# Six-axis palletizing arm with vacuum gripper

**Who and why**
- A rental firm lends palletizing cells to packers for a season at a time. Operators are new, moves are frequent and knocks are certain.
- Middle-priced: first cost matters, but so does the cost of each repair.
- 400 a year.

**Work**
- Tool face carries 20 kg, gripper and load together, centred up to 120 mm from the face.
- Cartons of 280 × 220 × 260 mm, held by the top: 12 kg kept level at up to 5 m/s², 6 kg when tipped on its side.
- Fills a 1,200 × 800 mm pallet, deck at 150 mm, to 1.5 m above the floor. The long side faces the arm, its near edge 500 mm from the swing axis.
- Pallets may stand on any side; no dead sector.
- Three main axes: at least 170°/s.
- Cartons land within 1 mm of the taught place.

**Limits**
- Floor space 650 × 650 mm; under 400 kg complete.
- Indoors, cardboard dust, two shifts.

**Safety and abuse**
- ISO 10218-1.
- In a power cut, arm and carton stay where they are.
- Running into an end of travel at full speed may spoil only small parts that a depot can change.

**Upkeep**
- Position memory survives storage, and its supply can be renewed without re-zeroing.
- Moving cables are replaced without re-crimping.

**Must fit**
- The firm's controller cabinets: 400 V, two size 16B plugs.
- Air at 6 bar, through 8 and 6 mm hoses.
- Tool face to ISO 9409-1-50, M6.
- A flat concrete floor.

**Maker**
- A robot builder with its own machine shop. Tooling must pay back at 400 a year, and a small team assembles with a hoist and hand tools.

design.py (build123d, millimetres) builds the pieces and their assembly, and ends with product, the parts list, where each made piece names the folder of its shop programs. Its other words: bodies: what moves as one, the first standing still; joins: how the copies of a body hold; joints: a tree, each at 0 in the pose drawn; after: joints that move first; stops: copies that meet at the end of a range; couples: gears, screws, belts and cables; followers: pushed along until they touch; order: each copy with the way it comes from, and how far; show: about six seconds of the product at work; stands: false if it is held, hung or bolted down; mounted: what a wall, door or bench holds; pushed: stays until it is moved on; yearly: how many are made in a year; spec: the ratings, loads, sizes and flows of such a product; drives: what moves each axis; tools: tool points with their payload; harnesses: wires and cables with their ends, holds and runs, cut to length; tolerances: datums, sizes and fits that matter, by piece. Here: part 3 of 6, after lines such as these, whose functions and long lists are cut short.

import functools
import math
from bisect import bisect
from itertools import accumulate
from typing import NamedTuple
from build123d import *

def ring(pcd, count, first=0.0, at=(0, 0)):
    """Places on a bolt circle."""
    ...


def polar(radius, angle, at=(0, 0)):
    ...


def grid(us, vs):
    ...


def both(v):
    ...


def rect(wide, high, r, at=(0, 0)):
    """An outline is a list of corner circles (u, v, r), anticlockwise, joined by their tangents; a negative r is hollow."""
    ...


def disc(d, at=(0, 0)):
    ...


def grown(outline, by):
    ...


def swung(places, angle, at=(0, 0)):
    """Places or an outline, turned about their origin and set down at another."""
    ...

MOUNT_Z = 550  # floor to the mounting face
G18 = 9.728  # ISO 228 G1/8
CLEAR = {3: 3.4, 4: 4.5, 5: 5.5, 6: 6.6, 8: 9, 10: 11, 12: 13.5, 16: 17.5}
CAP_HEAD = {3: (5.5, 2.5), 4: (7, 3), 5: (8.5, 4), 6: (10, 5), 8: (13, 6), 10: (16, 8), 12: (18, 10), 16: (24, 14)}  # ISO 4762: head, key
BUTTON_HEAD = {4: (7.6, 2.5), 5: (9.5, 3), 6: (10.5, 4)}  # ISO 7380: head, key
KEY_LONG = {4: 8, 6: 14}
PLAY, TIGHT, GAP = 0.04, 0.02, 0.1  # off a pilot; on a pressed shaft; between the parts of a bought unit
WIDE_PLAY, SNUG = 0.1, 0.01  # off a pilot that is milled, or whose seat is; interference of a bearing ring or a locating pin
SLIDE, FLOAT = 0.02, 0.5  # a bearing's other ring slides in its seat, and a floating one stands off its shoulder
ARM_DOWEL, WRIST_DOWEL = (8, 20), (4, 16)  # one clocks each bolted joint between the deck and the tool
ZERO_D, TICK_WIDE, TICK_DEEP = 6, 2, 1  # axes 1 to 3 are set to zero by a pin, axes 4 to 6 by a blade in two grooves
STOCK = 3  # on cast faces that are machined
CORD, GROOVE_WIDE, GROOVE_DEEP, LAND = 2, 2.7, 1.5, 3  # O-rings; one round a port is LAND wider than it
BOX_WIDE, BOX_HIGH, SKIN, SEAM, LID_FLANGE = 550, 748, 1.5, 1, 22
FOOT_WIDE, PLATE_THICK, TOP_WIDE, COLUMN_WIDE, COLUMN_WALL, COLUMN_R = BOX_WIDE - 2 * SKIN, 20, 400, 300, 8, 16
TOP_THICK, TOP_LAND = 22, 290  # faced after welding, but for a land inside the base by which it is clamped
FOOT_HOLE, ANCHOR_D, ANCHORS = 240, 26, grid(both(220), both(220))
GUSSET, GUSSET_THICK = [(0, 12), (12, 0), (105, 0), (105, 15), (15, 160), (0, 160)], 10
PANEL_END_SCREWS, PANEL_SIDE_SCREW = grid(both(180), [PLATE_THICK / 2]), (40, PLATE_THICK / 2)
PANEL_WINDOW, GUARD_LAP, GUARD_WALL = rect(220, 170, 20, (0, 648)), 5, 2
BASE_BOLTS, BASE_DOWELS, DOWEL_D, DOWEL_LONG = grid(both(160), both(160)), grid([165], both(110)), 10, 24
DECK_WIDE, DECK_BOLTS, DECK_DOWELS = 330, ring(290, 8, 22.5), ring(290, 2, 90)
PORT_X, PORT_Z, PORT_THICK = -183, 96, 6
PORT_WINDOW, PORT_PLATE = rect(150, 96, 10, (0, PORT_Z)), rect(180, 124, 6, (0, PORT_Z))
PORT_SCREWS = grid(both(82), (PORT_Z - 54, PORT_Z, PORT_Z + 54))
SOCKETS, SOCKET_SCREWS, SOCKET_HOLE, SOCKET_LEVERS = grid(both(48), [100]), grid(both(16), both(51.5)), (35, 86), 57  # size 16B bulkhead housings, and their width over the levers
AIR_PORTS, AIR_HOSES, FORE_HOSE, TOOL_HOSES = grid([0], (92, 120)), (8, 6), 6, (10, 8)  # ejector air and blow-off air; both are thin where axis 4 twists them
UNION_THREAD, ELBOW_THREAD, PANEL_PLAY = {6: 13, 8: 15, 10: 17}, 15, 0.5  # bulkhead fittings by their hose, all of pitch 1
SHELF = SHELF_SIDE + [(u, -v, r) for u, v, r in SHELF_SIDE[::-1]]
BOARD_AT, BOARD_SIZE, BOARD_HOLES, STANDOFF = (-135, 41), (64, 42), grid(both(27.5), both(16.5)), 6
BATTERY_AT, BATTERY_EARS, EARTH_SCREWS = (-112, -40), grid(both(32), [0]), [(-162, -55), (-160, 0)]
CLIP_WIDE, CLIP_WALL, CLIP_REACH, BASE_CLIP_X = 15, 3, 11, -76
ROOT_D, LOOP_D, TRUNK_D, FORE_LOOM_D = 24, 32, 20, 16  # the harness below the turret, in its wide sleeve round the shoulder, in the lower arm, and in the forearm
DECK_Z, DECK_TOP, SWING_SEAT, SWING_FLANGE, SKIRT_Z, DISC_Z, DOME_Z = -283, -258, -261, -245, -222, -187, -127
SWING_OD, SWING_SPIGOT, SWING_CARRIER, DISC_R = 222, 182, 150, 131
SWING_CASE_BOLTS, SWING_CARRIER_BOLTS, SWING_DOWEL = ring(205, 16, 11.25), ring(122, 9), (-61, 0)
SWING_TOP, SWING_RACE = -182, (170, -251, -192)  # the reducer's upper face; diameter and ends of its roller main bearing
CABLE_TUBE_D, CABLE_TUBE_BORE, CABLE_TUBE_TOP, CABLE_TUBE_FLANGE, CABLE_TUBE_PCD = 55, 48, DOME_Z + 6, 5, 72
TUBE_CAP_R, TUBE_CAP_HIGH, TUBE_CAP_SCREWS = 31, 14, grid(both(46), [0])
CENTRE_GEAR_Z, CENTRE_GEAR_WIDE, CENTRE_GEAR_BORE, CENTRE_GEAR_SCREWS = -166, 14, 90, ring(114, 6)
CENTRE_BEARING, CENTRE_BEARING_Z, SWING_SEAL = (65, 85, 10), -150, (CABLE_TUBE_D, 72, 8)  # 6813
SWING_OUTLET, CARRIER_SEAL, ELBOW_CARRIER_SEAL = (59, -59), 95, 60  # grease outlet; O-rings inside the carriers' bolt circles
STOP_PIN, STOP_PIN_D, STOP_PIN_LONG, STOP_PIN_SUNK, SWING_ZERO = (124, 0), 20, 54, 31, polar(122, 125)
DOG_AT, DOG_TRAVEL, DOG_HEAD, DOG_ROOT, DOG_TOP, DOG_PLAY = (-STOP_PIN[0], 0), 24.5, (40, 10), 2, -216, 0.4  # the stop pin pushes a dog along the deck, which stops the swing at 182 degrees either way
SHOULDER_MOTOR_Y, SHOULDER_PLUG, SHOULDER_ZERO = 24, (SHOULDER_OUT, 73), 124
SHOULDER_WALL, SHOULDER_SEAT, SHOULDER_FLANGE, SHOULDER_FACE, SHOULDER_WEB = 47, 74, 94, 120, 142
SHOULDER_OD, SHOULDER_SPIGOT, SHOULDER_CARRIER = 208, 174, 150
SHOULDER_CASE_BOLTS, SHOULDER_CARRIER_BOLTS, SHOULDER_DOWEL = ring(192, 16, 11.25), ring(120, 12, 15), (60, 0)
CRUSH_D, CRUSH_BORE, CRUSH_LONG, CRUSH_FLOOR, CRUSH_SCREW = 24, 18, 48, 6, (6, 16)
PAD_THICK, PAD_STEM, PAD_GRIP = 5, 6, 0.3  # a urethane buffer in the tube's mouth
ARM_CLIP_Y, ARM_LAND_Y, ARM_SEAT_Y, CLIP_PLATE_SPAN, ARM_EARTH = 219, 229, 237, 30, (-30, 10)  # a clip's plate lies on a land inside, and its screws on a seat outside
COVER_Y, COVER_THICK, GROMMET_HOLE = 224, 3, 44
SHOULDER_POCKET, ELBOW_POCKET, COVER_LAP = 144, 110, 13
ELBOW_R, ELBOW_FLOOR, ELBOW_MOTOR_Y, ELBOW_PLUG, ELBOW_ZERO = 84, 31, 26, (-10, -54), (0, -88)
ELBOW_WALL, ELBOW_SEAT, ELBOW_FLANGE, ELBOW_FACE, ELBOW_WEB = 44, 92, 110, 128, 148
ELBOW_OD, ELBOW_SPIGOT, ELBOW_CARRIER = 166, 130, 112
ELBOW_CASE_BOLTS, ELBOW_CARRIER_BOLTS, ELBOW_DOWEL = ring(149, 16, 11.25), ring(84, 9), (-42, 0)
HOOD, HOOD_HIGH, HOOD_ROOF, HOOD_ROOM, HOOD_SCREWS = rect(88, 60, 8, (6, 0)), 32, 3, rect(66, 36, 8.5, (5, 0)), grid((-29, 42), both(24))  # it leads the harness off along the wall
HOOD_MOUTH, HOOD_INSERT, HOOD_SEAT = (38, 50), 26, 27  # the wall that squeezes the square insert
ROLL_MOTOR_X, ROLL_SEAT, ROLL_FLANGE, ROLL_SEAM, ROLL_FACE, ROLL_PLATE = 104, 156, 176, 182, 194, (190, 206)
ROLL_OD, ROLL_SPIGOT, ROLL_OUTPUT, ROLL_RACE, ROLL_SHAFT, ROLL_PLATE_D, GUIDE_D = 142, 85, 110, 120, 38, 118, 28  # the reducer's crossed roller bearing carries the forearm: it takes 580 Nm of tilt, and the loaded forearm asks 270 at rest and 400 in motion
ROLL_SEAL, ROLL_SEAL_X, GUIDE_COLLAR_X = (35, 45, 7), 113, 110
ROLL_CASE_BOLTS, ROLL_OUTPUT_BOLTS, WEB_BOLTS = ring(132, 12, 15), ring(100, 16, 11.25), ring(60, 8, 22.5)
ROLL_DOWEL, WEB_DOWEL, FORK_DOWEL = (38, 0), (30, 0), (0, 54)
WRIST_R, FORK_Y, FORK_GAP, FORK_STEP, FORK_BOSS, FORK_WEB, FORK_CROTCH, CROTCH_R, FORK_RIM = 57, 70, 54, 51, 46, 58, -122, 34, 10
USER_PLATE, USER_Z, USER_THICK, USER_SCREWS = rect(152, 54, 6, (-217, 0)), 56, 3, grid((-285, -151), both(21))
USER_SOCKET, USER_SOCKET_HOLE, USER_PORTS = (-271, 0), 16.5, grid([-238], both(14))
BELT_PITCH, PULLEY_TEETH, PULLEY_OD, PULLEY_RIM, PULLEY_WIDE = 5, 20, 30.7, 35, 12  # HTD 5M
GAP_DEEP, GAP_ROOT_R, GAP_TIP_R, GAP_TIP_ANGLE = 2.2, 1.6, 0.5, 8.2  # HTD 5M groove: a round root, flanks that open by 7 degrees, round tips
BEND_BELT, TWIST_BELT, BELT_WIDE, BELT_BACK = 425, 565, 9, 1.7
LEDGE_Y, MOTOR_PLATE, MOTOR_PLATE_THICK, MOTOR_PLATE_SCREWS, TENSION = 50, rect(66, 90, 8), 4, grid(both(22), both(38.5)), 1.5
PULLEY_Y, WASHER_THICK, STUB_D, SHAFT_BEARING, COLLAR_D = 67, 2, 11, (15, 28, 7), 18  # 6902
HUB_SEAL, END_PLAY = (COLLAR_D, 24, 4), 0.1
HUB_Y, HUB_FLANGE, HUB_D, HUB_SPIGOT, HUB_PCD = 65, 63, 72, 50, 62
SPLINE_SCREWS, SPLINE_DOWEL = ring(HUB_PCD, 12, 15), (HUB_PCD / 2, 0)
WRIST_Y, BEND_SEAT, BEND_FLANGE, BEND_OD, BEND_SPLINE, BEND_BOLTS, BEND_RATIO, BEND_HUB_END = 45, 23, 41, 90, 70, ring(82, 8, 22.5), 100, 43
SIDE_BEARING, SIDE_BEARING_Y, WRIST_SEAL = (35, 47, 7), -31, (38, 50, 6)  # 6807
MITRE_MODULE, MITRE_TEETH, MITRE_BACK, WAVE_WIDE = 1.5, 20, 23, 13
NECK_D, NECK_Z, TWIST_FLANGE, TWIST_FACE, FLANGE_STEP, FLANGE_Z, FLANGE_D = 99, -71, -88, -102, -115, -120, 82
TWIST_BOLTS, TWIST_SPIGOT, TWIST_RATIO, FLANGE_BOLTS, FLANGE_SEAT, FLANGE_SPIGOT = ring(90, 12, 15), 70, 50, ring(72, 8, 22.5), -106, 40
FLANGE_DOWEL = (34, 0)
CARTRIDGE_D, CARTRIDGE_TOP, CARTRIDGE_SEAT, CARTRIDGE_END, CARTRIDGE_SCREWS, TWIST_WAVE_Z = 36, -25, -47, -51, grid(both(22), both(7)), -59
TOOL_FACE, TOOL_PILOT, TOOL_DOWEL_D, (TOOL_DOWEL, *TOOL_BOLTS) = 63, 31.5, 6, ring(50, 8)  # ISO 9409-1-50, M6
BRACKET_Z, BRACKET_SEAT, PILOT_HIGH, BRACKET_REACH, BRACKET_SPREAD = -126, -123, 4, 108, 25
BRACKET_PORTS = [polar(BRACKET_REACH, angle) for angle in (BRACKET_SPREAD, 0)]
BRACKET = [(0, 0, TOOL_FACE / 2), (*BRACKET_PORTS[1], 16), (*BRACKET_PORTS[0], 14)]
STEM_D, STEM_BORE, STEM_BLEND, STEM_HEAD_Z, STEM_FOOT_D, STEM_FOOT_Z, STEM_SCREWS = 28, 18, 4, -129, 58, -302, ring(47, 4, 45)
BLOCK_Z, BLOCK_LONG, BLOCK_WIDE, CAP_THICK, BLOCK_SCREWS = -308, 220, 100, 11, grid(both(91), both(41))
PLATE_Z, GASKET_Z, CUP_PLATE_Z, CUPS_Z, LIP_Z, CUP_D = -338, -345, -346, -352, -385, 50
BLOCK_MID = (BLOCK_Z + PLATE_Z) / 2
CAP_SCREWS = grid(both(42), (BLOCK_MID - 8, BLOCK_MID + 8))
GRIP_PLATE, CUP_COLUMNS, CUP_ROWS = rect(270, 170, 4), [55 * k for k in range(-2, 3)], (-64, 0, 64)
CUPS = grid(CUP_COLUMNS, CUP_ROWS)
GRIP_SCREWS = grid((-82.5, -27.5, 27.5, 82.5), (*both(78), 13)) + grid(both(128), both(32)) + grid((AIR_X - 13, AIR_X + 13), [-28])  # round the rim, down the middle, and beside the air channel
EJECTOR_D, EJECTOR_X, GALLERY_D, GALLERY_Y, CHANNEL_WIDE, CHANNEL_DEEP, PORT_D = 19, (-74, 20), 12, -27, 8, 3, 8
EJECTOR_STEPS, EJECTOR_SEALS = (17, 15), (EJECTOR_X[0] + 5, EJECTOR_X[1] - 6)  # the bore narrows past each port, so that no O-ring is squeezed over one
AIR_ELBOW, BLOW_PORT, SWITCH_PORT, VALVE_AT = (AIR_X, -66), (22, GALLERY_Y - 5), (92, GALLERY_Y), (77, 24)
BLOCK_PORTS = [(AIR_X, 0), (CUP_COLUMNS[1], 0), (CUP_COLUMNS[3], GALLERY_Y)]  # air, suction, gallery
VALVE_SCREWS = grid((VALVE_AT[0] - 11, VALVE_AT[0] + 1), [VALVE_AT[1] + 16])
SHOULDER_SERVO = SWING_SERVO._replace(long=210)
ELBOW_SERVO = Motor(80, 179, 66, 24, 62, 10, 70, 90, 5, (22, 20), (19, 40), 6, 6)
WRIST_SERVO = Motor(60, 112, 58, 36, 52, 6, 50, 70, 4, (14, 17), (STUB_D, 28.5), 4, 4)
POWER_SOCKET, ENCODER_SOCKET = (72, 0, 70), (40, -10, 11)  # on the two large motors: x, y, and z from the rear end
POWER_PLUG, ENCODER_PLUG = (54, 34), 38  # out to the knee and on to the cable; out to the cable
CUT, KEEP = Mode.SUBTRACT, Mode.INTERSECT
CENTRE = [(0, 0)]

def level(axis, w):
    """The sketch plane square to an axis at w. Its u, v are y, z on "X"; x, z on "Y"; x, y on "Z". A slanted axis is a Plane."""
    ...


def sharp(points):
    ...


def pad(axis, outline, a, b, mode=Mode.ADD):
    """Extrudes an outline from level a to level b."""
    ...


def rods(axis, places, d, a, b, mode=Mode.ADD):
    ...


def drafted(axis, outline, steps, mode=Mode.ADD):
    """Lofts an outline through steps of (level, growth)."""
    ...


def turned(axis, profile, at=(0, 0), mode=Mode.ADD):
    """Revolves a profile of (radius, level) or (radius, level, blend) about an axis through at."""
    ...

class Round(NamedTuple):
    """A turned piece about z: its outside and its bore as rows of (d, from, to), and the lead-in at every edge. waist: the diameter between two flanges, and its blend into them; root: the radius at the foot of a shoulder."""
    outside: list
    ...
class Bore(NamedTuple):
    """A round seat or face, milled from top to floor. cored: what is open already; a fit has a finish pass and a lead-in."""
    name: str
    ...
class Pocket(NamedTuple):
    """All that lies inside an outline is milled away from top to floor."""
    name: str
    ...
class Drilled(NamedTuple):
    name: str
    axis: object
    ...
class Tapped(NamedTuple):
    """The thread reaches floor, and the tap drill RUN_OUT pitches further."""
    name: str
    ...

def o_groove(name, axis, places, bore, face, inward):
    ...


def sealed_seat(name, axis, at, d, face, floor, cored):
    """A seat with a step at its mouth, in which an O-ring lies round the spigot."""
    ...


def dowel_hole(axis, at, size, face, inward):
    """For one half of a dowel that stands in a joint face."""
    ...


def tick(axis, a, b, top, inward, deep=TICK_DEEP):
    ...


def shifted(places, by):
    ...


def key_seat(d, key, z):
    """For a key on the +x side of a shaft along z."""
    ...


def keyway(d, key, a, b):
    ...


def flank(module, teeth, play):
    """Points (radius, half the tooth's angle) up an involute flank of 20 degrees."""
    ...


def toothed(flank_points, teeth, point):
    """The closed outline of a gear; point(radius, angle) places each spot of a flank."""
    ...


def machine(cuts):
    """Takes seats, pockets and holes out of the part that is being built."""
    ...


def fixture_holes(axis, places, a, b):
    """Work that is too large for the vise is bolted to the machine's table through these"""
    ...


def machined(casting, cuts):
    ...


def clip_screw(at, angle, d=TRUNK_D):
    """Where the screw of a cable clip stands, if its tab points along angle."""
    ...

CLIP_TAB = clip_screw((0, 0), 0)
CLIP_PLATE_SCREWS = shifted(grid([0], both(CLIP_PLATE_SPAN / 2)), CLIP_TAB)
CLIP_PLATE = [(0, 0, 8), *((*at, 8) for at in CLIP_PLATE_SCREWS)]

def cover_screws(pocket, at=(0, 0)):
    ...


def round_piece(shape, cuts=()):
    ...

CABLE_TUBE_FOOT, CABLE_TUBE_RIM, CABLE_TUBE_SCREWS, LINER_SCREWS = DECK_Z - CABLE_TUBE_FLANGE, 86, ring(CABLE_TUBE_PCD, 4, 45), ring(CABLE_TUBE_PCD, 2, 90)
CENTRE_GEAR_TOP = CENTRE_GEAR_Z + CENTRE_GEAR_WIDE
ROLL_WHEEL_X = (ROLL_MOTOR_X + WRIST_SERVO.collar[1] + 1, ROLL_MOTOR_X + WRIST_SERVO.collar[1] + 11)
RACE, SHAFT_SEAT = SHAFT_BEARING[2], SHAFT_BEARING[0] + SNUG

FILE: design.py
def bearing_seats(a, b):
    """The outer rings slide in; the land between them is shorter than the shaft's collar, and takes the seal."""
    near_end, far_end = a + RACE + END_PLAY / 2, b - RACE - END_PLAY / 2
    return [(SHAFT_BEARING[1] + SLIDE, a, near_end), (HUB_SEAL[1], near_end, far_end), (SHAFT_BEARING[1] + SLIDE, far_end, b)]


HUB_HEAD, TWIST_HUB_END = [(HUB_D, FORK_WEB, HUB_FLANGE), (36, HUB_FLANGE, HUB_Y)], -SIDE_BEARING_Y
BEND_HUB = Round([(HUB_SPIGOT - PLAY, BEND_HUB_END, FORK_WEB), *HUB_HEAD], bearing_seats(BEND_HUB_END, HUB_Y))
TWIST_HUB = Round([(SIDE_BEARING[0] - SLIDE, TWIST_HUB_END, TWIST_HUB_END + SIDE_BEARING[2] + FLOAT), (WRIST_SEAL[0] - PLAY, TWIST_HUB_END + SIDE_BEARING[2] + FLOAT, FORK_BOSS + 1),
                   (HUB_SPIGOT - PLAY, FORK_BOSS + 1, FORK_WEB), *HUB_HEAD], bearing_seats(TWIST_HUB_END, HUB_Y))
CARTRIDGE = Round([(55, CARTRIDGE_END, CARTRIDGE_SEAT), (CARTRIDGE_D - PLAY, CARTRIDGE_SEAT, CARTRIDGE_TOP)], bearing_seats(CARTRIDGE_END, CARTRIDGE_TOP))
BEND_HUB_CUTS, TWIST_HUB_CUTS = ([Drilled("screw holes", "Z", places, CLEAR[3], HUB_FLANGE, FORK_WEB - 1)] for places in (SPLINE_SCREWS, ring(HUB_PCD, 6)))
CARTRIDGE_CUTS = [Drilled("screw holes", "Z", CARTRIDGE_SCREWS, CLEAR[3], CARTRIDGE_END, CARTRIDGE_SEAT + 1)]


def make_bend_hub():
    return round_piece(BEND_HUB, BEND_HUB_CUTS)


def make_twist_hub():
    return round_piece(TWIST_HUB, TWIST_HUB_CUTS)


def make_twist_cartridge():
    return round_piece(CARTRIDGE, CARTRIDGE_CUTS)


PULLEY = Round([(PULLEY_RIM, 0, WASHER_THICK), (PULLEY_OD, WASHER_THICK, PULLEY_WIDE)], [(STUB_D, 0, PULLEY_WIDE)], 0.3)


def tooth_gap(angle):
    tips, beyond = ([(*polar(PULLEY_OD / 2 + rise, angle + side * spread), r) for side in (-1, 1)] for rise, spread, r in ((-GAP_TIP_R, GAP_TIP_ANGLE, -GAP_TIP_R), (2.2, 14, 1.8)))
    return [(*polar(PULLEY_OD / 2 - GAP_DEEP + GAP_ROOT_R, angle), GAP_ROOT_R), tips[0], *beyond, tips[1]]


PULLEY_CUTS = [Pocket("tooth gaps", "Z", tooth_gap(360 * k / PULLEY_TEETH), PULLEY_WIDE, WASHER_THICK) for k in range(PULLEY_TEETH)]


def make_pulley():
    with BuildPart() as pulley:
        turned("Z", PULLEY.profile())
        machine(PULLEY_CUTS)
        keyway(STUB_D, 4, 0, PULLEY_WIDE)
    return pulley.part


TOOL_FLANGE = Round([(TOOL_FACE, FLANGE_Z, FLANGE_STEP), (FLANGE_D, FLANGE_STEP, TWIST_FACE), (FLANGE_SPIGOT - PLAY, TWIST_FACE, TWIST_FACE + 3)], [(TOOL_PILOT, FLANGE_Z, FLANGE_Z + 6), (22, FLANGE_Z + 6, TWIST_FACE + 3)])
TOOL_FLANGE_CUTS = [
    *(Pocket("screw notch", "Z", [(u, v, 4), (1.2 * u, 1.2 * v, 4)], FLANGE_STEP, FLANGE_SEAT) for u, v in FLANGE_BOLTS),
    Drilled("screw holes", "Z", FLANGE_BOLTS, CLEAR[4], FLANGE_SEAT, TWIST_FACE + 0.5),
    Tapped("tool threads", "Z", TOOL_BOLTS, 6, FLANGE_Z, FLANGE_Z + 13),
    Drilled("dowel hole", "Z", [TOOL_DOWEL], TOOL_DOWEL_D, FLANGE_Z, FLANGE_Z + 7, True),
    dowel_hole("Z", FLANGE_DOWEL, WRIST_DOWEL, TWIST_FACE, -1),
    tick("Z", (-FLANGE_D / 2, 0), (-FLANGE_D / 2 - 3, 0), TWIST_FACE, -1, 6),
]


def make_tool_flange():
    return round_piece(TOOL_FLANGE, TOOL_FLANGE_CUTS)


# ---------------------------------------------------------------- plates and sheet
class Flat(NamedTuple):
    """A piece cut from sheet, lying on z = 0: its outline, thickness, and the outlines of its holes."""
    outline: list
    thick: float
    holes: list = []


def holes(places, d):
    return [disc(d, at) for at in places]


def flat_piece(flat, cuts=()):
    with BuildPart() as piece:
        pad("Z", flat.outline, 0, flat.thick)
        for hole in flat.holes:
            pad("Z", hole, 0, flat.thick, CUT)
        machine(cuts)
    return piece.part


PEDESTAL_FOOT = Flat(rect(FOOT_WIDE, FOOT_WIDE, 10), PLATE_THICK, [disc(FOOT_HOLE), *holes(ANCHORS, ANCHOR_D)])
PANEL_SIDE_SCREWS = grid(both(PANEL_SIDE_SCREW[0]), [PANEL_SIDE_SCREW[1]])
PEDESTAL_FOOT_CUTS = [Tapped("panel threads", axis, places, 6, hand * FOOT_WIDE / 2, hand * (FOOT_WIDE / 2 - 13)) for axis, places in (("X", PANEL_END_SCREWS), ("Y", PANEL_SIDE_SCREWS)) for hand in (-1, 1)]
PEDESTAL_TOP = Flat(rect(TOP_WIDE, TOP_WIDE, 20), TOP_THICK + STOCK, [disc(FOOT_HOLE)])
PEDESTAL_TOP_CUTS = [Bore("mounting face", "Z", CENTRE, 1.4 * TOP_WIDE, PEDESTAL_TOP.thick, TOP_THICK, spigot=TOP_LAND),
                     Tapped("base threads", "Z", BASE_BOLTS, 16, TOP_THICK, -4), Drilled("dowel holes", "Z", BASE_DOWELS, DOWEL_D, TOP_THICK, -1, True)]
GUSSET_FLAT = Flat(sharp(GUSSET), GUSSET_THICK)
COLUMN_SPAN = (PLATE_THICK, MOUNT_Z - TOP_THICK)


def make_pedestal_foot():
    return flat_piece(PEDESTAL_FOOT, PEDESTAL_FOOT_CUTS)


def make_pedestal_top():
    return flat_piece(PEDESTAL_TOP, PEDESTAL_TOP_CUTS)


def make_gusset():
    return flat_piece(GUSSET_FLAT)


def make_pedestal_column():
    outline = rect(COLUMN_WIDE, COLUMN_WIDE, COLUMN_R)
    with BuildPart() as column:
        pad("Z", outline, *COLUMN_SPAN)
        pad("Z", grown(outline, -COLUMN_WALL), *COLUMN_SPAN, CUT)
    return column.part


def cladding(windows):
    """One half of the box round the pedestal, bent with an inner radius of one thickness."""
    outline = rect(BOX_WIDE, BOX_WIDE, 2 * SKIN)
    with BuildPart() as panel:
        pad("Z", outline, 0, BOX_HIGH)
        pad("Z", grown(outline, -SKIN), 0, BOX_HIGH, CUT)
        split(bisect_by=level("X", SEAM / 2))
        rods("X", PANEL_END_SCREWS, CLEAR[6], 0, BOX_WIDE, CUT)
        rods("Y", [PANEL_SIDE_SCREW], CLEAR[6], -BOX_WIDE, BOX_WIDE, CUT)
        for window in windows:
            pad("X", window, 0, BOX_WIDE, CUT)
    return panel.part


def make_front_panel():
    return cladding([])


def make_rear_panel():
    return cladding([PANEL_WINDOW])


LID_END, LID_NOTCH = BOX_WIDE / 2 - 2 * SKIN, rect(DECK_WIDE + 4, DECK_WIDE + 4, 14)

def make_lid_half():
    outline = rect(FOOT_WIDE, 4 * LID_FLANGE, 2 * SKIN, (0, BOX_HIGH - 2 * LID_FLANGE))
    with BuildPart() as lid:
        pad("X", outline, SEAM / 2, LID_END)
        pad("X", grown(outline, -SKIN), SEAM / 2, LID_END, CUT)
        split(bisect_by=level("Z", BOX_HIGH - LID_FLANGE))
        pad("Z", LID_NOTCH, BOX_HIGH - SKIN, BOX_HIGH, CUT)
    return lid.part


DECK = rect(DECK_WIDE, DECK_WIDE, 12)
DECK_CORE, DECK_SINK = CABLE_TUBE_D - 2 * STOCK - 1, 7
DECK_FIXTURE = fixture_holes("Z", ring(190, 4, 45), DECK_TOP - DECK_SINK, DECK_Z)
DECK_CUTS = [
    *(Pocket(name, "Z", grown(DECK, 10), face + out * STOCK, face) for name, face, out in (("base face", DECK_Z, -1), ("upper face", DECK_TOP, 1))),
    *(Drilled("bolt holes", "Z", places, CLEAR[d], DECK_Z, DECK_TOP + 0.5) for places, d in ((DECK_BOLTS, 12), (SWING_CARRIER_BOLTS, 10))),
    Bore("carrier seat", "Z", CENTRE, SWING_CARRIER, DECK_TOP, SWING_SEAT, DECK_CORE, True),
    o_groove("carrier", "Z", CENTRE, CARRIER_SEAL, SWING_SEAT, -1),
    dowel_hole("Z", SWING_DOWEL, ARM_DOWEL, SWING_SEAT, -1),
    Drilled("zero hole", "Z", [SWING_ZERO], ZERO_D, DECK_TOP, DECK_TOP - 12, True),
    *(Pocket(name, "Z", [(DOG_AT[0], y, (d + DOG_PLAY) / 2) for y in both(DOG_TRAVEL - DOG_PLAY / 2)], top, DECK_Z + DOG_HEAD[1] + beyond)
      for name, d, top, beyond in (("dog slot", STOP_PIN_D, DECK_TOP, 0), ("dog pocket", DOG_HEAD[0], DECK_Z, DOG_PLAY),
                                   ("room for the dog's root", STOP_PIN_D + 2 * DOG_ROOT, DECK_Z + DOG_HEAD[1], DOG_PLAY + DOG_ROOT))),
    Pocket("drain of the dog's track", "Z", [(DOG_AT[0] + 8, y, 3) for y in (DOG_TRAVEL, 128)], DECK_Z, DECK_Z + 4),  # it opens outside the base, clear of the sockets
    *sealed_seat("tube seat", "Z", (0, 0), CABLE_TUBE_D, DECK_Z, SWING_SEAT + 0.5, DECK_CORE),
    Tapped("tube threads", "Z", CABLE_TUBE_SCREWS, 5, DECK_Z, DECK_Z + 8.5),
    Drilled("dowel holes", "Z", DECK_DOWELS, DOWEL_D, DECK_Z, DECK_Z + 13, True),
]


def cast_deck():
    low, high = DECK_Z - STOCK, DECK_TOP + STOCK
    with BuildPart() as deck:
        drafted("Z", DECK, [(low, 0.5), (high, -0.5)])
        rods("Z", CENTRE, DECK_CORE, low, high, CUT)
        for at in DECK_FIXTURE.places:  # the fixture's screw heads lie below each face
            for face, floor in ((low, DECK_Z + DECK_SINK), (high, DECK_TOP - DECK_SINK)):
                turned("Z", [(0, face), (12, face), (11, floor, 2), (0, floor)], at, CUT)
    return deck.part


def make_deck():
    return machined(cast_deck(), [DECK_FIXTURE, *DECK_CUTS])


PORT_SOCKET_SCREWS = [at for socket in SOCKETS for at in shifted(SOCKET_SCREWS, socket)]
CONNECTOR_PLATE = Flat(PORT_PLATE, PORT_THICK, [*holes(PORT_SCREWS, CLEAR[5]), *(disc(UNION_THREAD[d] + PANEL_PLAY, at) for d, at in zip(AIR_HOSES, AIR_PORTS)), *(rect(*SOCKET_HOLE, 2, at) for at in SOCKETS)])
CONNECTOR_PLATE_CUTS = [Tapped("socket threads", "Z", PORT_SOCKET_SCREWS, 4, PORT_THICK, -2)]
BASE_CLIP_SCREW = clip_screw((BASE_CLIP_X, 0), 90, ROOT_D)
SHELF_FLAT = Flat(SHELF, PORT_THICK)
SHELF_CUTS = [Tapped("clip and earth threads", "Z", [BASE_CLIP_SCREW, *EARTH_SCREWS], 6, PORT_THICK, -2), Tapped("board and battery threads", "Z", shifted(BOARD_HOLES, BOARD_AT) + shifted(BATTERY_EARS, BATTERY_AT), 3, PORT_THICK, -2)]
BOARD = Flat(rect(*BOARD_SIZE, 2), 1.6, holes(BOARD_HOLES, 3.2))
MOTOR_PLATE_FLAT = Flat(MOTOR_PLATE, MOTOR_PLATE_THICK, [disc(WRIST_SERVO.pilot + 0.3), *([(u - TENSION, v, CLEAR[4] / 2), (u + TENSION, v, CLEAR[4] / 2)] for u, v in MOTOR_PLATE_SCREWS)])
MOTOR_PLATE_CUTS = [Tapped("motor threads", "Z", WRIST_SERVO.bolts(), 4, MOTOR_PLATE_THICK, -2)]
USER_PLATE_FLAT = Flat(USER_PLATE, USER_THICK, [disc(USER_SOCKET_HOLE, USER_SOCKET), *holes(USER_PORTS, ELBOW_THREAD + PANEL_PLAY), *holes(USER_SCREWS, CLEAR[4])])
PULLEY_RIM_FLAT = Flat(disc(PULLEY_RIM), WASHER_THICK, [disc(CLEAR[4])])
CLIP_PLATE_FLAT = Flat(CLIP_PLATE, ARM_LAND_Y - ARM_CLIP_Y)
CLIP_PLATE_CUTS = [Tapped("threads", "Z", [CLIP_TAB, *CLIP_PLATE_SCREWS], 6, CLIP_PLATE_FLAT.thick, -2)]
TUBE_CAP = rect(2 * TUBE_CAP_SCREWS[1][0] + 16, 2 * TUBE_CAP_R, 28)
TUBE_CAP_CUTS = [Bore("tube room", "Z", CENTRE, CABLE_TUBE_D + 2, 0, TUBE_CAP_HIGH - COVER_THICK), Bore("grommet hole", "Z", CENTRE, GROMMET_HOLE, TUBE_CAP_HIGH - COVER_THICK, TUBE_CAP_HIGH + 0.5),
                 Drilled("screw holes", "Z", TUBE_CAP_SCREWS, CLEAR[4], 0, TUBE_CAP_HIGH + 0.5)]
HOOD_CUTS = [Pocket("room", "Z", HOOD_ROOM, 0, HOOD_HIGH - HOOD_ROOF), Pocket("mouth", "Z", rect(44, HOOD_INSERT, 8.5, (sum(HOOD_MOUTH) / 2, 0)), 0, HOOD_INSERT),
             Drilled("screw holes", "Z", HOOD_SCREWS, CLEAR[4], 0, HOOD_HIGH + 0.5), Bore("screw seats", "Z", HOOD_SCREWS, 8, HOOD_HIGH, HOOD_SEAT)]


def cover_half(pocket):
    """Two halves close round the grommet on the harness."""
    r, eye, middle = pocket / 2 + COVER_LAP, GROMMET_HOLE / 2, SEAM / 2
    return Flat([(GAP, -r, 0), (middle, 0, r), (GAP, r, 0), (GAP, eye, 0), (middle, 0, -eye), (GAP, -eye, 0)], COVER_THICK, holes([at for at in cover_screws(pocket) if at[0] > 0], CLEAR[4]))


SHOULDER_COVER, ELBOW_COVER = cover_half(SHOULDER_POCKET), cover_half(ELBOW_POCKET)


def make_connector_plate():
    return flat_piece(CONNECTOR_PLATE, CONNECTOR_PLATE_CUTS)


def make_shelf():
    return flat_piece(SHELF_FLAT, SHELF_CUTS)


def make_battery_board():
    return flat_piece(BOARD)


def make_shoulder_cover():
    return flat_piece(SHOULDER_COVER)


def make_elbow_cover():
    return flat_piece(ELBOW_COVER)


def make_motor_plate():
    return flat_piece(MOTOR_PLATE_FLAT, MOTOR_PLATE_CUTS)


def make_user_plate():
    return flat_piece(USER_PLATE_FLAT)


def make_pulley_rim():
    return flat_piece(PULLEY_RIM_FLAT)


def make_clip_plate():
    return flat_piece(CLIP_PLATE_FLAT, CLIP_PLATE_CUTS)


def make_tube_cap():
    """It turns with the turret, and roofs the end of the cable tube."""
    return flat_piece(Flat(TUBE_CAP, TUBE_CAP_HIGH), TUBE_CAP_CUTS)


def make_entry_hood():
    return flat_piece(Flat(HOOD, HOOD_HIGH), HOOD_CUTS)


# ---------------------------------------------------------------- gripper
BRACKET_CUTS = [
    Bore("pilot hole", "Z", CENTRE, TOOL_PILOT + 0.5, FLANGE_Z, BRACKET_SEAT - 0.5),
    Drilled("flange screw holes", "Z", [TOOL_DOWEL, *TOOL_BOLTS], CLEAR[6], FLANGE_Z, BRACKET_Z - 0.5),
    *(Drilled("union hole", "Z", [at], UNION_THREAD[d] + PANEL_PLAY, FLANGE_Z, BRACKET_Z - 0.5) for at, d in zip(BRACKET_PORTS, TOOL_HOSES[::-1])),
    Pocket("tube seat", "Z", swung(rect(TOOL_FACE + 12, 90, 6, (-5, 0)), BRACKET_SPREAD / 2), BRACKET_Z, BRACKET_SEAT),
]


def make_hose_bracket():
    """Its eye is clamped between the tool flange and the head of the extension tube."""
    with BuildPart() as bracket:
        pad("Z", BRACKET, BRACKET_Z, FLANGE_Z)
        machine(BRACKET_CUTS)
    return bracket.part


STEM_TOP = FLANGE_Z + PILOT_HIGH
STEM = Round([(STEM_FOOT_D, BLOCK_Z, STEM_FOOT_Z), (STEM_D, STEM_FOOT_Z, STEM_HEAD_Z), (TOOL_FACE, STEM_HEAD_Z, BRACKET_SEAT), (TOOL_PILOT - PLAY, BRACKET_SEAT, STEM_TOP)], waist=(STEM_D, STEM_BLEND))
STEM_CUTS = [
    *(Drilled("bore", "Z", CENTRE, STEM_BORE, end, (BLOCK_Z + STEM_TOP) / 2 + past) for end, past in ((BLOCK_Z, 1), (STEM_TOP, -1))),
    Drilled("foot screw holes", "Z", STEM_SCREWS, CLEAR[5], BLOCK_Z, STEM_FOOT_Z + 1),
    Drilled("flange screw holes", "Z", TOOL_BOLTS, CLEAR[6], BRACKET_SEAT, STEM_HEAD_Z - 1),
    Drilled("dowel hole", "Z", [TOOL_DOWEL], TOOL_DOWEL_D, BRACKET_SEAT, STEM_HEAD_Z - 1, True),
]


def make_extension_tube():
    """Turned in one piece with both its flanges."""
    return round_piece(STEM, STEM_CUTS)


BLOCK, BLOCK_END = sharp([(BLOCK_LONG / 2 * a, BLOCK_WIDE / 2 * b) for a, b in ((1, -1), (1, 1), (-1, 1), (-1, -1))]), BLOCK_LONG / 2
BLOCK_BORES = [((0, BLOCK_MID), EJECTOR_D), ((GALLERY_Y, BLOCK_MID), GALLERY_D)]
BLOCK_CUTS = [
    *(Drilled("ejector bore", "X", [(0, BLOCK_MID)], d, -BLOCK_END, x) for d, x in zip((EJECTOR_D, *EJECTOR_STEPS), (EJECTOR_X[0], 0, EJECTOR_X[1]))),  # its end is the shoulder that the air pushes the cartridge against
    Drilled("exhaust bore", "X", [(0, BLOCK_MID)], GALLERY_D, BLOCK_END, EJECTOR_X[1]),
    *(Drilled("gallery", "X", [(GALLERY_Y, BLOCK_MID)], GALLERY_D, hand * BLOCK_END, -hand) for hand in (-1, 1)),
    *(o_groove("end cap", "X", [at], d + LAND, hand * BLOCK_END, -hand) for at, d in BLOCK_BORES for hand in (-1, 1)),
    *(Tapped("end cap threads", "X", CAP_SCREWS, 4, hand * BLOCK_END, hand * (BLOCK_END - 10.5)) for hand in (-1, 1)),
    Drilled("ports", "Z", BLOCK_PORTS, PORT_D, PLATE_Z, BLOCK_MID),
    o_groove("port", "Z", BLOCK_PORTS, PORT_D + LAND, PLATE_Z, 1),
    Drilled("plate screw holes", "Z", BLOCK_SCREWS, CLEAR[5], BLOCK_Z, PLATE_Z - 0.5),
    Tapped("tube foot threads", "Z", STEM_SCREWS, 5, BLOCK_Z, BLOCK_Z - 11.5),
    Tapped("valve threads", "Z", VALVE_SCREWS, 3, BLOCK_Z, BLOCK_Z - 8),
    Tapped("blow-off and switch ports", "Z", [BLOW_PORT, SWITCH_PORT], G18, BLOCK_Z, BLOCK_Z - 9),
]


def make_ejector_block():
    with BuildPart() as block:
        pad("Z", BLOCK, PLATE_Z, BLOCK_Z)
        machine(BLOCK_CUTS)
    return block.part


END_CAP, CAP_SINK = rect(BLOCK_WIDE, BLOCK_Z - PLATE_Z - 0.2, 1, (0, BLOCK_MID)), 3
END_CAP_CUTS = [Bore("screw seats", "Z", CAP_SCREWS, 8, CAP_THICK, CAP_THICK - CAP_SINK), Drilled("screw holes", "Z", CAP_SCREWS, CLEAR[4], CAP_THICK - CAP_SINK, -0.5)]
EXHAUST_CAP_CUTS = [*END_CAP_CUTS, Drilled("exhaust holes", "Z", [(0, BLOCK_MID), *ring(12, 6, 0, (0, BLOCK_MID))], CLEAR[4], CAP_THICK, -0.5)]


def make_end_cap():
    return flat_piece(Flat(END_CAP, CAP_THICK), END_CAP_CUTS)


def make_exhaust_cap():
    return flat_piece(Flat(END_CAP, CAP_THICK), EXHAUST_CAP_CUTS)


def channel(name, a, b):
    return Pocket(name, "Z", [(*a, CHANNEL_WIDE / 2), (*b, CHANNEL_WIDE / 2)], GASKET_Z, GASKET_Z + CHANNEL_DEEP)


MANIFOLD_CUTS = [
    *(channel("cup channel", (x, CUP_ROWS[0]), (x, CUP_ROWS[-1])) for x in CUP_COLUMNS),
    channel("spine channel", (CUP_COLUMNS[0], 24), (CUP_COLUMNS[-1], 24)),
    channel("air channel", AIR_ELBOW, BLOCK_PORTS[0]),
    Drilled("ports", "Z", BLOCK_PORTS, PORT_D - 1, GASKET_Z, PLATE_Z + 0.5),
    Tapped("air inlet", "Z", [AIR_ELBOW], G18, GASKET_Z, PLATE_Z + 2),
    Tapped("block threads", "Z", BLOCK_SCREWS, 5, GASKET_Z, PLATE_Z + 2),
    Tapped("cup plate threads", "Z", GRIP_SCREWS, 4, GASKET_Z, PLATE_Z + 2),
]
CUP_PLATE_CUTS = [Tapped("cup threads", "Z", CUPS, G18, CUPS_Z, CUP_PLATE_Z + 2), Drilled("screw holes", "Z", GRIP_SCREWS, CLEAR[4], CUPS_Z, CUP_PLATE_Z + 0.5)]
GASKET = Flat(GRIP_PLATE, GASKET_Z - CUP_PLATE_Z, [*holes(CUPS, 11), *holes(GRIP_SCREWS, 5)])  # drawn as cut; the screws squeeze it by a fifth


def make_manifold_plate():
    with BuildPart() as plate:
        pad("Z", GRIP_PLATE, GASKET_Z, PLATE_Z)
        machine(MANIFOLD_CUTS)
    return plate.part


def make_cup_plate():
    with BuildPart() as plate:
        pad("Z", GRIP_PLATE, CUPS_Z, CUP_PLATE_Z)
        machine(CUP_PLATE_CUTS)
    return plate.part


def make_plate_gasket():
    return flat_piece(GASKET)


# ---------------------------------------------------------------- bought parts
def hexagon(across, at=(0, 0)):
    return sharp(ring(across / math.cos(math.radians(30)), 6, 0, at))


def sleeve(outside, bore=(), cuts=()):
    return round_piece(Round(outside, list(bore), 0), cuts)


@functools.cache
def make_screw(standard, d, long):
    head, key = {"ISO4762": CAP_HEAD, "ISO7380": BUTTON_HEAD}[standard][d]
    crown = [(head / 2, 0.9 * d), (head / 2 - 0.1 * d, d), (0, d)] if standard == "ISO4762" else [(head / 2, 0.1 * d), (0.38 * head, 0.38 * d), (0.22 * head, 0.55 * d), (0, 0.55 * d)]
    with BuildPart() as screw:
        turned("Z", [(0, -long), (0.4 * d, -long), (d / 2, 0.1 * d - long), (d / 2, 0), (head / 2, 0), *crown])
        pad("Z", hexagon(key), 0.4 * crown[-1][1], d, CUT)
    return screw.part


def make_set_screw(d, long):
    """ISO 4026."""
    with BuildPart() as screw:
        turned("Z", [(0, -long), (d / 2 - 0.6, -long), (d / 2, 0.6 - long), (d / 2, 0), (0, 0)])
        pad("Z", hexagon(d / 2), -0.6 * d, 0, CUT)
    return screw.part


def make_pin(d, long):
    return round_piece(Round([(d, 0, long)]))


def make_washer(bore, outside, thick):
    return sleeve([(outside, 0, thick)], [(bore, 0, thick)])


def make_key(wide):
    """DIN 6885 A, on the floor of its seat at x = 0."""
    half = (KEY_LONG[wide] - wide) / 2
    with BuildPart() as key:
        pad("X", [(0, -half, wide / 2), (0, half, wide / 2)], 0, wide)
    return key.part


def make_o_ring(bore):
    with BuildPart() as seal:
        Torus((bore + CORD) / 2, CORD / 2)
    return seal.part


def make_lip_seal(shaft, outside, wide):
    """Its open side, on z = 0, faces the grease."""
    r, rim, wall = shaft / 2, outside / 2, min((outside - shaft) / 6, 2)
    with BuildPart() as seal:
        turned("Z", [(rim, 0), (rim, wide), (r + wall / 2, wide), (r - 0.1, 1.5), (r + wall / 2, 0.5), (r + 1.1 * wall, 0.5), (r + 1.1 * wall, wide - wall), (rim - wall, wide - wall), (rim - wall, 0)])
    return seal.part


def raceway(bore, outside, wide, play=0.0, inset=0.0):
    """The inner ring's two shoulders, and the groove between them in which the balls run; it is drawn square"""
    shoulder, groove = (bore + share * (outside - bore) + play for share in (0.32, 0.2))
    a, b = 0.3 * wide + play / 2, 0.7 * wide - play / 2
    return [(shoulder, inset, a), (groove, a, b), (shoulder, b, wide - inset)]


def make_inner_ring(bore, outside, wide):
    return sleeve(raceway(bore, outside, wide), [(bore, 0, wide)])


def make_outer_ring(bore, outside, wide):
    """With its balls and seals."""
    land, inset = outside - 0.32 * (outside - bore), 0.3
    return sleeve([(outside, 0, wide)], [(land, 0, inset), *raceway(bore, outside, wide, GAP, inset), (land, wide - inset, wide)])


def motor_section(motor, less):
    """The square body, with its corners hollowed for the flange screws."""
    half, room = motor.frame / 2 - less, motor.pcd / math.sqrt(8) - CAP_HEAD[motor.screw][0] / 2 - 0.7
    corner = [(half - 2, room - 2, 2), (room + 4, room + 4, -4), (room - 2, half - 2, 2)]
    return [(*polar(math.hypot(u, v), math.degrees(math.atan2(v, u)) + 90 * k), r) for k in range(4) for u, v, r in corner]


def make_motor_stator(motor):
    rear, rotor = motor.brake - motor.long, 0.45 * motor.frame
    with BuildPart() as stator:
        pad("Z", rect(motor.frame, motor.frame, motor.frame / 10), -motor.flange, 0)
        pad("Z", motor_section(motor, 1), rear, -motor.flange)
        turned("Z", Round([(motor.pilot - PLAY, -1, 3.5)]).profile())
        if motor.frame > 100:
            for at in grid(both(motor.frame / 2), (-30, -23, 23, 30)) + grid((-30, -23, 23, 30), both(motor.frame / 2)):
                rods("Z", [at], 5, rear + 6, -motor.flange - 2, CUT)  # cooling flutes
        rods("Z", motor.bolts(), CLEAR[motor.screw], -motor.flange, 0, CUT)
        rods("Z", CENTRE, motor.collar[0] + GAP, rear, 4, CUT)
        rods("Z", CENTRE, rotor + 1, rear + 6 - GAP, GAP - motor.flange, CUT)
    return stator.part


def lead_socket(motor, k):
    """The mouth of a small motor's power (0) or encoder (1) socket. Those of the elbow motor face its flange, the others +y."""
    if motor == ELBOW_SERVO:
        return (motor.frame / 2 + 9, (11, -11)[k], motor.encoder + 22 - motor.long)
    return (motor.frame / 2 + 5, 9, (48, 24)[k] - motor.long)


def make_motor_brake(motor):
    front, rear, half = motor.brake - motor.long, motor.encoder - motor.long, motor.frame / 2
    with BuildPart() as brake:
        if motor.frame > 100:
            x, y, z = POWER_SOCKET
            rods("Z", CENTRE, motor.frame - 6, rear, front)
            pad("Z", motor_section(motor, 0), front - 9, front)
            rods("Z", [at for first in (62, 152, 242) for at in ring(motor.frame - 6, 52, first)[:9]], 4, rear, rear + 20, CUT)  # fins
            rods("Z", grid(both(half - 7), both(33)), 8, front - 14, front - 9)  # heads of the tie bolts
            pad("X", rect(36, 32, 4, (y, z - motor.long)), half - 10, x)
            rods("X", [(y, z - motor.long)], 23, x, x + 10)
            rods("X", shifted(grid(both(14), both(12)), (y, z - motor.long)), 5, x, x + 2)  # screws of the socket
        else:
            pad("Z", motor_section(motor, 0), rear, front)
            x, y, z = lead_socket(motor, 0)
            if motor == ELBOW_SERVO:
                pad("X", rect(44, 22, 2, (0, z - 11)), half - 2, x + 7)
                rods("X", grid(both(18), (z - 18, z - 4)), 4.5, x + 7, x + 8.5)  # screws of the terminal box
                rods("Z", grid([x], both(y)), 12, z, z + 8)
            else:
                pad("X", rect(2 * y, 18, 1, (0, z)), half - 2, x + 6)
        rods("Z", CENTRE, 10 + GAP, rear, front, CUT)
    return brake.part


def make_motor_encoder(motor):
    front, rear = motor.encoder - motor.long, -motor.long
    with BuildPart() as encoder:
        turned("Z", [(0, rear), (motor.cap / 2 - 1, rear, 2), (motor.cap / 2, front), (0, front)])
        if motor.frame > 100:
            x, y, z = ENCODER_SOCKET
            rods("Z", CENTRE, 96, front - 13, front)
            rods("Z", ring(85, 4, 45), 6, front - 16, front - 13)
            pad("X", rect(24, 20, 3, (y, z + rear)), 10, x)
            rods("X", [(y, z + rear)], 12, x, x + 8)
        elif motor == ELBOW_SERVO:
            pad("Z", motor_section(motor, 2), front - 6, front)
            rods("Z", grid(both(motor.frame / 2 - 7), both(19)), 6, front - 9, front - 6)  # heads of the tie bolts
            rods("Z", grid(both(19), both(motor.frame / 2 - 10)), 5, front - 8, front - 6)  # screws of the cap
        else:
            x, y, z = lead_socket(motor, 1)
            pad("X", rect(2 * y, 18, 1, (0, z)), 10, x + 6)
        rods("Z", CENTRE, 10 + GAP, front - 12, front, CUT)
    return encoder.part


def make_motor_rotor(motor):
    rear, (collar, shoulder), (stub, end) = motor.brake - motor.long + 6, motor.collar, motor.stub
    return sleeve([(10, motor.encoder - motor.long - 10, rear), (0.45 * motor.frame, rear, -motor.flange), (collar, -motor.flange, shoulder), (stub - TIGHT, shoulder, end)], [],
                  [key_seat(stub, motor.key, motor.key_z()), Tapped("end thread", "Z", CENTRE, motor.end_screw, end, end - 17)])


def make_power_plug():
    """An angled M23 plug along z, whose cable leaves along x."""
    knee, tail = POWER_PLUG
    with BuildPart() as plug:
        turned("Z", Round([(29, 0, 14), (25, 14, 18), (28, 18, 24), (25, 24, 28), (28, 28, 36), (24, 36, knee)], [], 0.6).profile())
        turned("Z", [(0, knee - 1), (11.5, knee - 1), (11.5, knee + 12, 9), (0, knee + 12)])
        turned("X", Round([(20, 0, tail - 16), (24, tail - 16, tail)], [], 1).profile(), (0, knee))
        rods("Z", CENTRE, 23, 0, 10, CUT)
    return plug.part


def make_encoder_plug():
    with BuildPart() as plug:
        turned("Z", Round([(17, 0, 12), (13, 12, 20), (17, 20, ENCODER_PLUG)], [], 1).profile())
        rods("Z", CENTRE, 12, 0, 8, CUT)
    return plug.part


def reducer_case(spigot, outside, carrier, levels, bolts, screw, race=None):
    """The pin ring of a cycloidal reducer; its main bearings lie in the wider part of the bore."""
    a, b, c, d = levels
    wide, low, high = race or (carrier + 8, b, c)
    return sleeve([(spigot - WIDE_PLAY, a, b), (outside, b, c), (spigot - WIDE_PLAY, c, d)], [(carrier + GAP, a, low - GAP), (wide + GAP, low - GAP, high + GAP), (carrier + GAP, high + GAP, d)],
                  [Bore("screw holes", "Z", bolts, CLEAR[screw], b, c)])


def output_face(threads, dowel, size):
    return [threads, dowel_hole("Z", dowel, size, threads.top, math.copysign(1, threads.floor - threads.top))]


def reducer_carrier(carrier, bore, levels, threads, dowel, race=None):
    a, b, c, d = levels
    wide, low, high = race or (carrier + 8, b, c)
    return sleeve([(carrier - PLAY, a, low), (wide, low, high), (carrier - PLAY, high, d)], [(bore + GAP, a, d)], output_face(threads, dowel, ARM_DOWEL))


SWING_CARRIER_THREADS = Tapped("output threads", "Z", SWING_CARRIER_BOLTS, 10, SWING_SEAT, SWING_SEAT + 21)
SHOULDER_CARRIER_THREADS = Tapped("output threads", "Z", SHOULDER_CARRIER_BOLTS, 10, SHOULDER_FACE, SHOULDER_FACE - 21)
ELBOW_CARRIER_THREADS = Tapped("output threads", "Z", ELBOW_CARRIER_BOLTS, 10, ELBOW_FACE, ELBOW_FACE - 18)
CENTRE_GEAR_THREADS = Tapped("gear threads", "Z", CENTRE_GEAR_SCREWS, 6, CENTRE_GEAR_Z, CENTRE_GEAR_Z - 13)
ROLL_OUTPUT_THREADS = Tapped("output threads", "Z", ROLL_OUTPUT_BOLTS, 5, ROLL_FACE, ROLL_FACE - 10)
BEND_SPLINE_THREADS = Tapped("spline threads", "Z", SPLINE_SCREWS, 3, FORK_BOSS, FORK_BOSS - 9)
TWIST_OUTPUT_THREADS = Tapped("output threads", "Z", FLANGE_BOLTS, 4, TWIST_FACE, TWIST_FACE + 9.5)
SHOULDER_INPUT_END, ELBOW_INPUT_END = SHOULDER_FACE - 8, ELBOW_FACE - 24


def make_swing_case():
    return reducer_case(SWING_SPIGOT, SWING_OD, SWING_CARRIER, (DECK_TOP + 1, SWING_FLANGE, SKIRT_Z, SWING_TOP - 1), SWING_CASE_BOLTS, 8, SWING_RACE)


def make_swing_carrier():
    return reducer_carrier(SWING_CARRIER, 66, (SWING_SEAT, SWING_FLANGE, SKIRT_Z, SWING_TOP), SWING_CARRIER_THREADS, SWING_DOWEL, SWING_RACE)


def make_swing_input():
    under, top = CENTRE_GEAR_THREADS.floor, CENTRE_BEARING_Z + CENTRE_BEARING[2]
    return sleeve([(66, SWING_FLANGE, SWING_TOP + GAP), (76, SWING_TOP + GAP, under), (130, under, CENTRE_GEAR_Z), (CENTRE_GEAR_BORE - PLAY, CENTRE_GEAR_Z, CENTRE_GEAR_TOP - 2), (70, CENTRE_GEAR_TOP - 2, CENTRE_BEARING_Z),
                   (CENTRE_BEARING[0] + SNUG, CENTRE_BEARING_Z, top)], [(CABLE_TUBE_D + 3, SWING_FLANGE, top)], [CENTRE_GEAR_THREADS])


def make_shoulder_case():
    return reducer_case(SHOULDER_SPIGOT, SHOULDER_OD, SHOULDER_CARRIER, (SHOULDER_WALL + 6, SHOULDER_SEAT, SHOULDER_FLANGE, SHOULDER_FACE - 8), SHOULDER_CASE_BOLTS, 8)


def make_shoulder_carrier():
    return reducer_carrier(SHOULDER_CARRIER, 38, (SHOULDER_WALL + 6, SHOULDER_SEAT, SHOULDER_FLANGE, SHOULDER_FACE), SHOULDER_CARRIER_THREADS, SHOULDER_DOWEL)


def make_elbow_case():
    return reducer_case(ELBOW_SPIGOT, ELBOW_OD, ELBOW_CARRIER, (66, ELBOW_SEAT, ELBOW_FLANGE, ELBOW_FACE - 7), ELBOW_CASE_BOLTS, 6)


def make_elbow_carrier():
    return reducer_carrier(ELBOW_CARRIER, 34, (66, ELBOW_SEAT, ELBOW_FLANGE, ELBOW_FACE), ELBOW_CARRIER_THREADS, ELBOW_DOWEL)


def input_gear(motor, face, d, end):
    """It comes with its reducer, bored and keyed for the motor."""
    start, floor = face + motor.collar[1], face + motor.stub[1] + 1
    with BuildPart() as pinion:
        add(sleeve([(d, start, end)], [(motor.stub[0], start, floor), (CLEAR[motor.end_screw], floor, end)]))
        keyway(motor.stub[0], motor.key, start, floor)
    return pinion.part

def make_shoulder_input():
    return input_gear(SHOULDER_SERVO, SHOULDER_MOTOR_Y, 38, SHOULDER_INPUT_END)


def make_elbow_input():
    return input_gear(ELBOW_SERVO, ELBOW_MOTOR_Y, 34, ELBOW_INPUT_END)


def make_roll_flexspline():
    rear = ROLL_SEAT - 8
    return sleeve([(ROLL_SPIGOT - PLAY, rear, ROLL_SEAT), (ROLL_OD, ROLL_SEAT, ROLL_FLANGE)],
                  [(42 + GAP, rear, ROLL_SEAT + 4), (ROLL_RACE + GAP, ROLL_SEAT + 4, ROLL_FLANGE - 3), (ROLL_OUTPUT + GAP, ROLL_FLANGE - 3, ROLL_FLANGE)], [Bore("screw holes", "Z", ROLL_CASE_BOLTS, CLEAR[5], ROLL_SEAT, ROLL_FLANGE)])


def make_roll_spline():
    rear, race = ROLL_SEAT + 4 + GAP, ROLL_FLANGE - 3 - GAP
    return sleeve([(ROLL_RACE, rear, race), (ROLL_OUTPUT - PLAY, race, ROLL_FACE)], [(80 + GAP, rear, ROLL_FLANGE), (42 + GAP, ROLL_FLANGE, ROLL_FACE)], output_face(ROLL_OUTPUT_THREADS, ROLL_DOWEL, WRIST_DOWEL))


def make_roll_wave_generator():
    start, seat = ROLL_WHEEL_X
    return sleeve([(ROLL_SEAL[0], ROLL_SEAL_X, start), (ROLL_SHAFT + 2 * TIGHT, start, seat), (42, seat, ROLL_SEAT + 4 + GAP), (80, ROLL_SEAT + 4 + GAP, ROLL_FLANGE - GAP), (42, ROLL_FLANGE - GAP, ROLL_FACE - 1)],
                  [(GUIDE_D + 2, ROLL_SEAL_X, ROLL_FACE - 1)])


def make_diamond_pin(d, long):
    with BuildPart() as pin:
        turned("Z", Round([(d + SNUG, 0, long / 2), (d - PLAY, long / 2, long)]).profile())
        for angle in (0, 180):
            pad("Z", swung(sharp([(0, -0.75 * d), (d, -0.75 * d), (d, 0.75 * d), (0, 0.75 * d), (0.4 * d, 0)]), angle), long / 2, long, CUT)
    return pin.part


def make_shoulder_buffer():
    with BuildPart() as buffer:
        turned("Z", Round([(CRUSH_BORE + PAD_GRIP, -PAD_STEM, 0), (CRUSH_D, 0, PAD_THICK)]).profile())
    return buffer.part


def make_bend_flexspline():
    return sleeve([(BEND_OD - PLAY, BEND_SEAT, BEND_FLANGE)], [(30, BEND_SEAT, BEND_SEAT + 6), (BEND_SPLINE + 4 + GAP, BEND_SEAT + 6, BEND_FLANGE - 4), (BEND_SPLINE + GAP, BEND_FLANGE - 4, BEND_FLANGE)],
                  [Bore("screw holes", "Z", BEND_BOLTS, CLEAR[3], BEND_SEAT, BEND_FLANGE)])


def make_bend_spline():
    rear, race = BEND_SEAT + 6 + GAP, BEND_FLANGE - 4 - GAP
    return sleeve([(BEND_SPLINE + 4, rear, race), (BEND_SPLINE, race, FORK_BOSS)], [(HUB_SPIGOT, rear, FORK_BOSS)], output_face(BEND_SPLINE_THREADS, SPLINE_DOWEL, WRIST_DOWEL))


def make_wave_generator():
    """Size 20, from the shoulder of its shaft."""
    with BuildPart() as cam:
        add(make_washer(STUB_D, HUB_SPIGOT - GAP, WAVE_WIDE - GAP))
        keyway(STUB_D, 4, 0, WAVE_WIDE)
    return cam.part


def make_twist_spline():
    end = TWIST_FACE + 5
    return sleeve([(FLANGE_D - 0.5, end, TWIST_FLANGE), (NECK_D, TWIST_FLANGE, NECK_Z), (TWIST_SPIGOT - PLAY, NECK_Z, -57)],
                  [(78 + GAP, end, -85 - GAP), (81 + GAP, -85 - GAP, TWIST_WAVE_Z - WAVE_WIDE + GAP), (HUB_SPIGOT, TWIST_WAVE_Z - WAVE_WIDE + GAP, -57)], [Bore("screw holes", "Z", TWIST_BOLTS, CLEAR[4], TWIST_FLANGE, NECK_Z)])


def make_twist_flexspline():
    return sleeve([(FLANGE_D, TWIST_FACE, TWIST_FACE + 4.5), (78, TWIST_FACE + 4.5, -85), (81, -85, TWIST_WAVE_Z - WAVE_WIDE)], [], [Bore("pilot", "Z", CENTRE, FLANGE_SPIGOT, TWIST_FACE, TWIST_FACE + 4),
                  Bore("cup", "Z", CENTRE, 30, TWIST_WAVE_Z - WAVE_WIDE, -80), *output_face(TWIST_OUTPUT_THREADS, FLANGE_DOWEL, WRIST_DOWEL)])


def make_mitre_gear():
    """The apex of its pitch cone is the origin, and its hub points up."""
    pitch, face = MITRE_MODULE * MITRE_TEETH / 2, MITRE_BACK - PULLEY_WIDE
    cone = pitch * math.sqrt(2)
    tooth = [(r, angle * math.sqrt(2)) for r, angle in flank(MITRE_MODULE, MITRE_TEETH * math.sqrt(2), 0.12)]
    on_back_cone = lambda share: lambda r, angle: Vector(*polar(r / math.sqrt(2), angle), (2 * cone - r) / math.sqrt(2)) * (share * cone / (2 * cone - r))
    with BuildPart() as mitre:
        loft([Face(toothed(tooth, MITRE_TEETH, on_back_cone(share))) for share in (0.6, 1.2)], ruled=True)
        turned("Z", [(0, face), (face - 0.5, face), (face + 1.5, face - 2), (pitch + 3, pitch - 3), (pitch - 2.5, pitch + 2.5), (0, pitch + 2.5)], mode=KEEP)
        rods("Z", CENTRE, 22, pitch, MITRE_BACK)
        rods("Z", CENTRE, STUB_D, 0, MITRE_BACK, CUT)
        keyway(STUB_D, 4, 0, MITRE_BACK)
    return mitre.part


def make_belt(motor):
    """Only its back is drawn, lying on the tips of both pulleys; its teeth fill their gaps"""
    line = [(*motor, PULLEY_OD / 2), (0, 0, PULLEY_OD / 2)]
    return flat_piece(Flat(grown(line, BELT_BACK), BELT_WIDE, [line]))
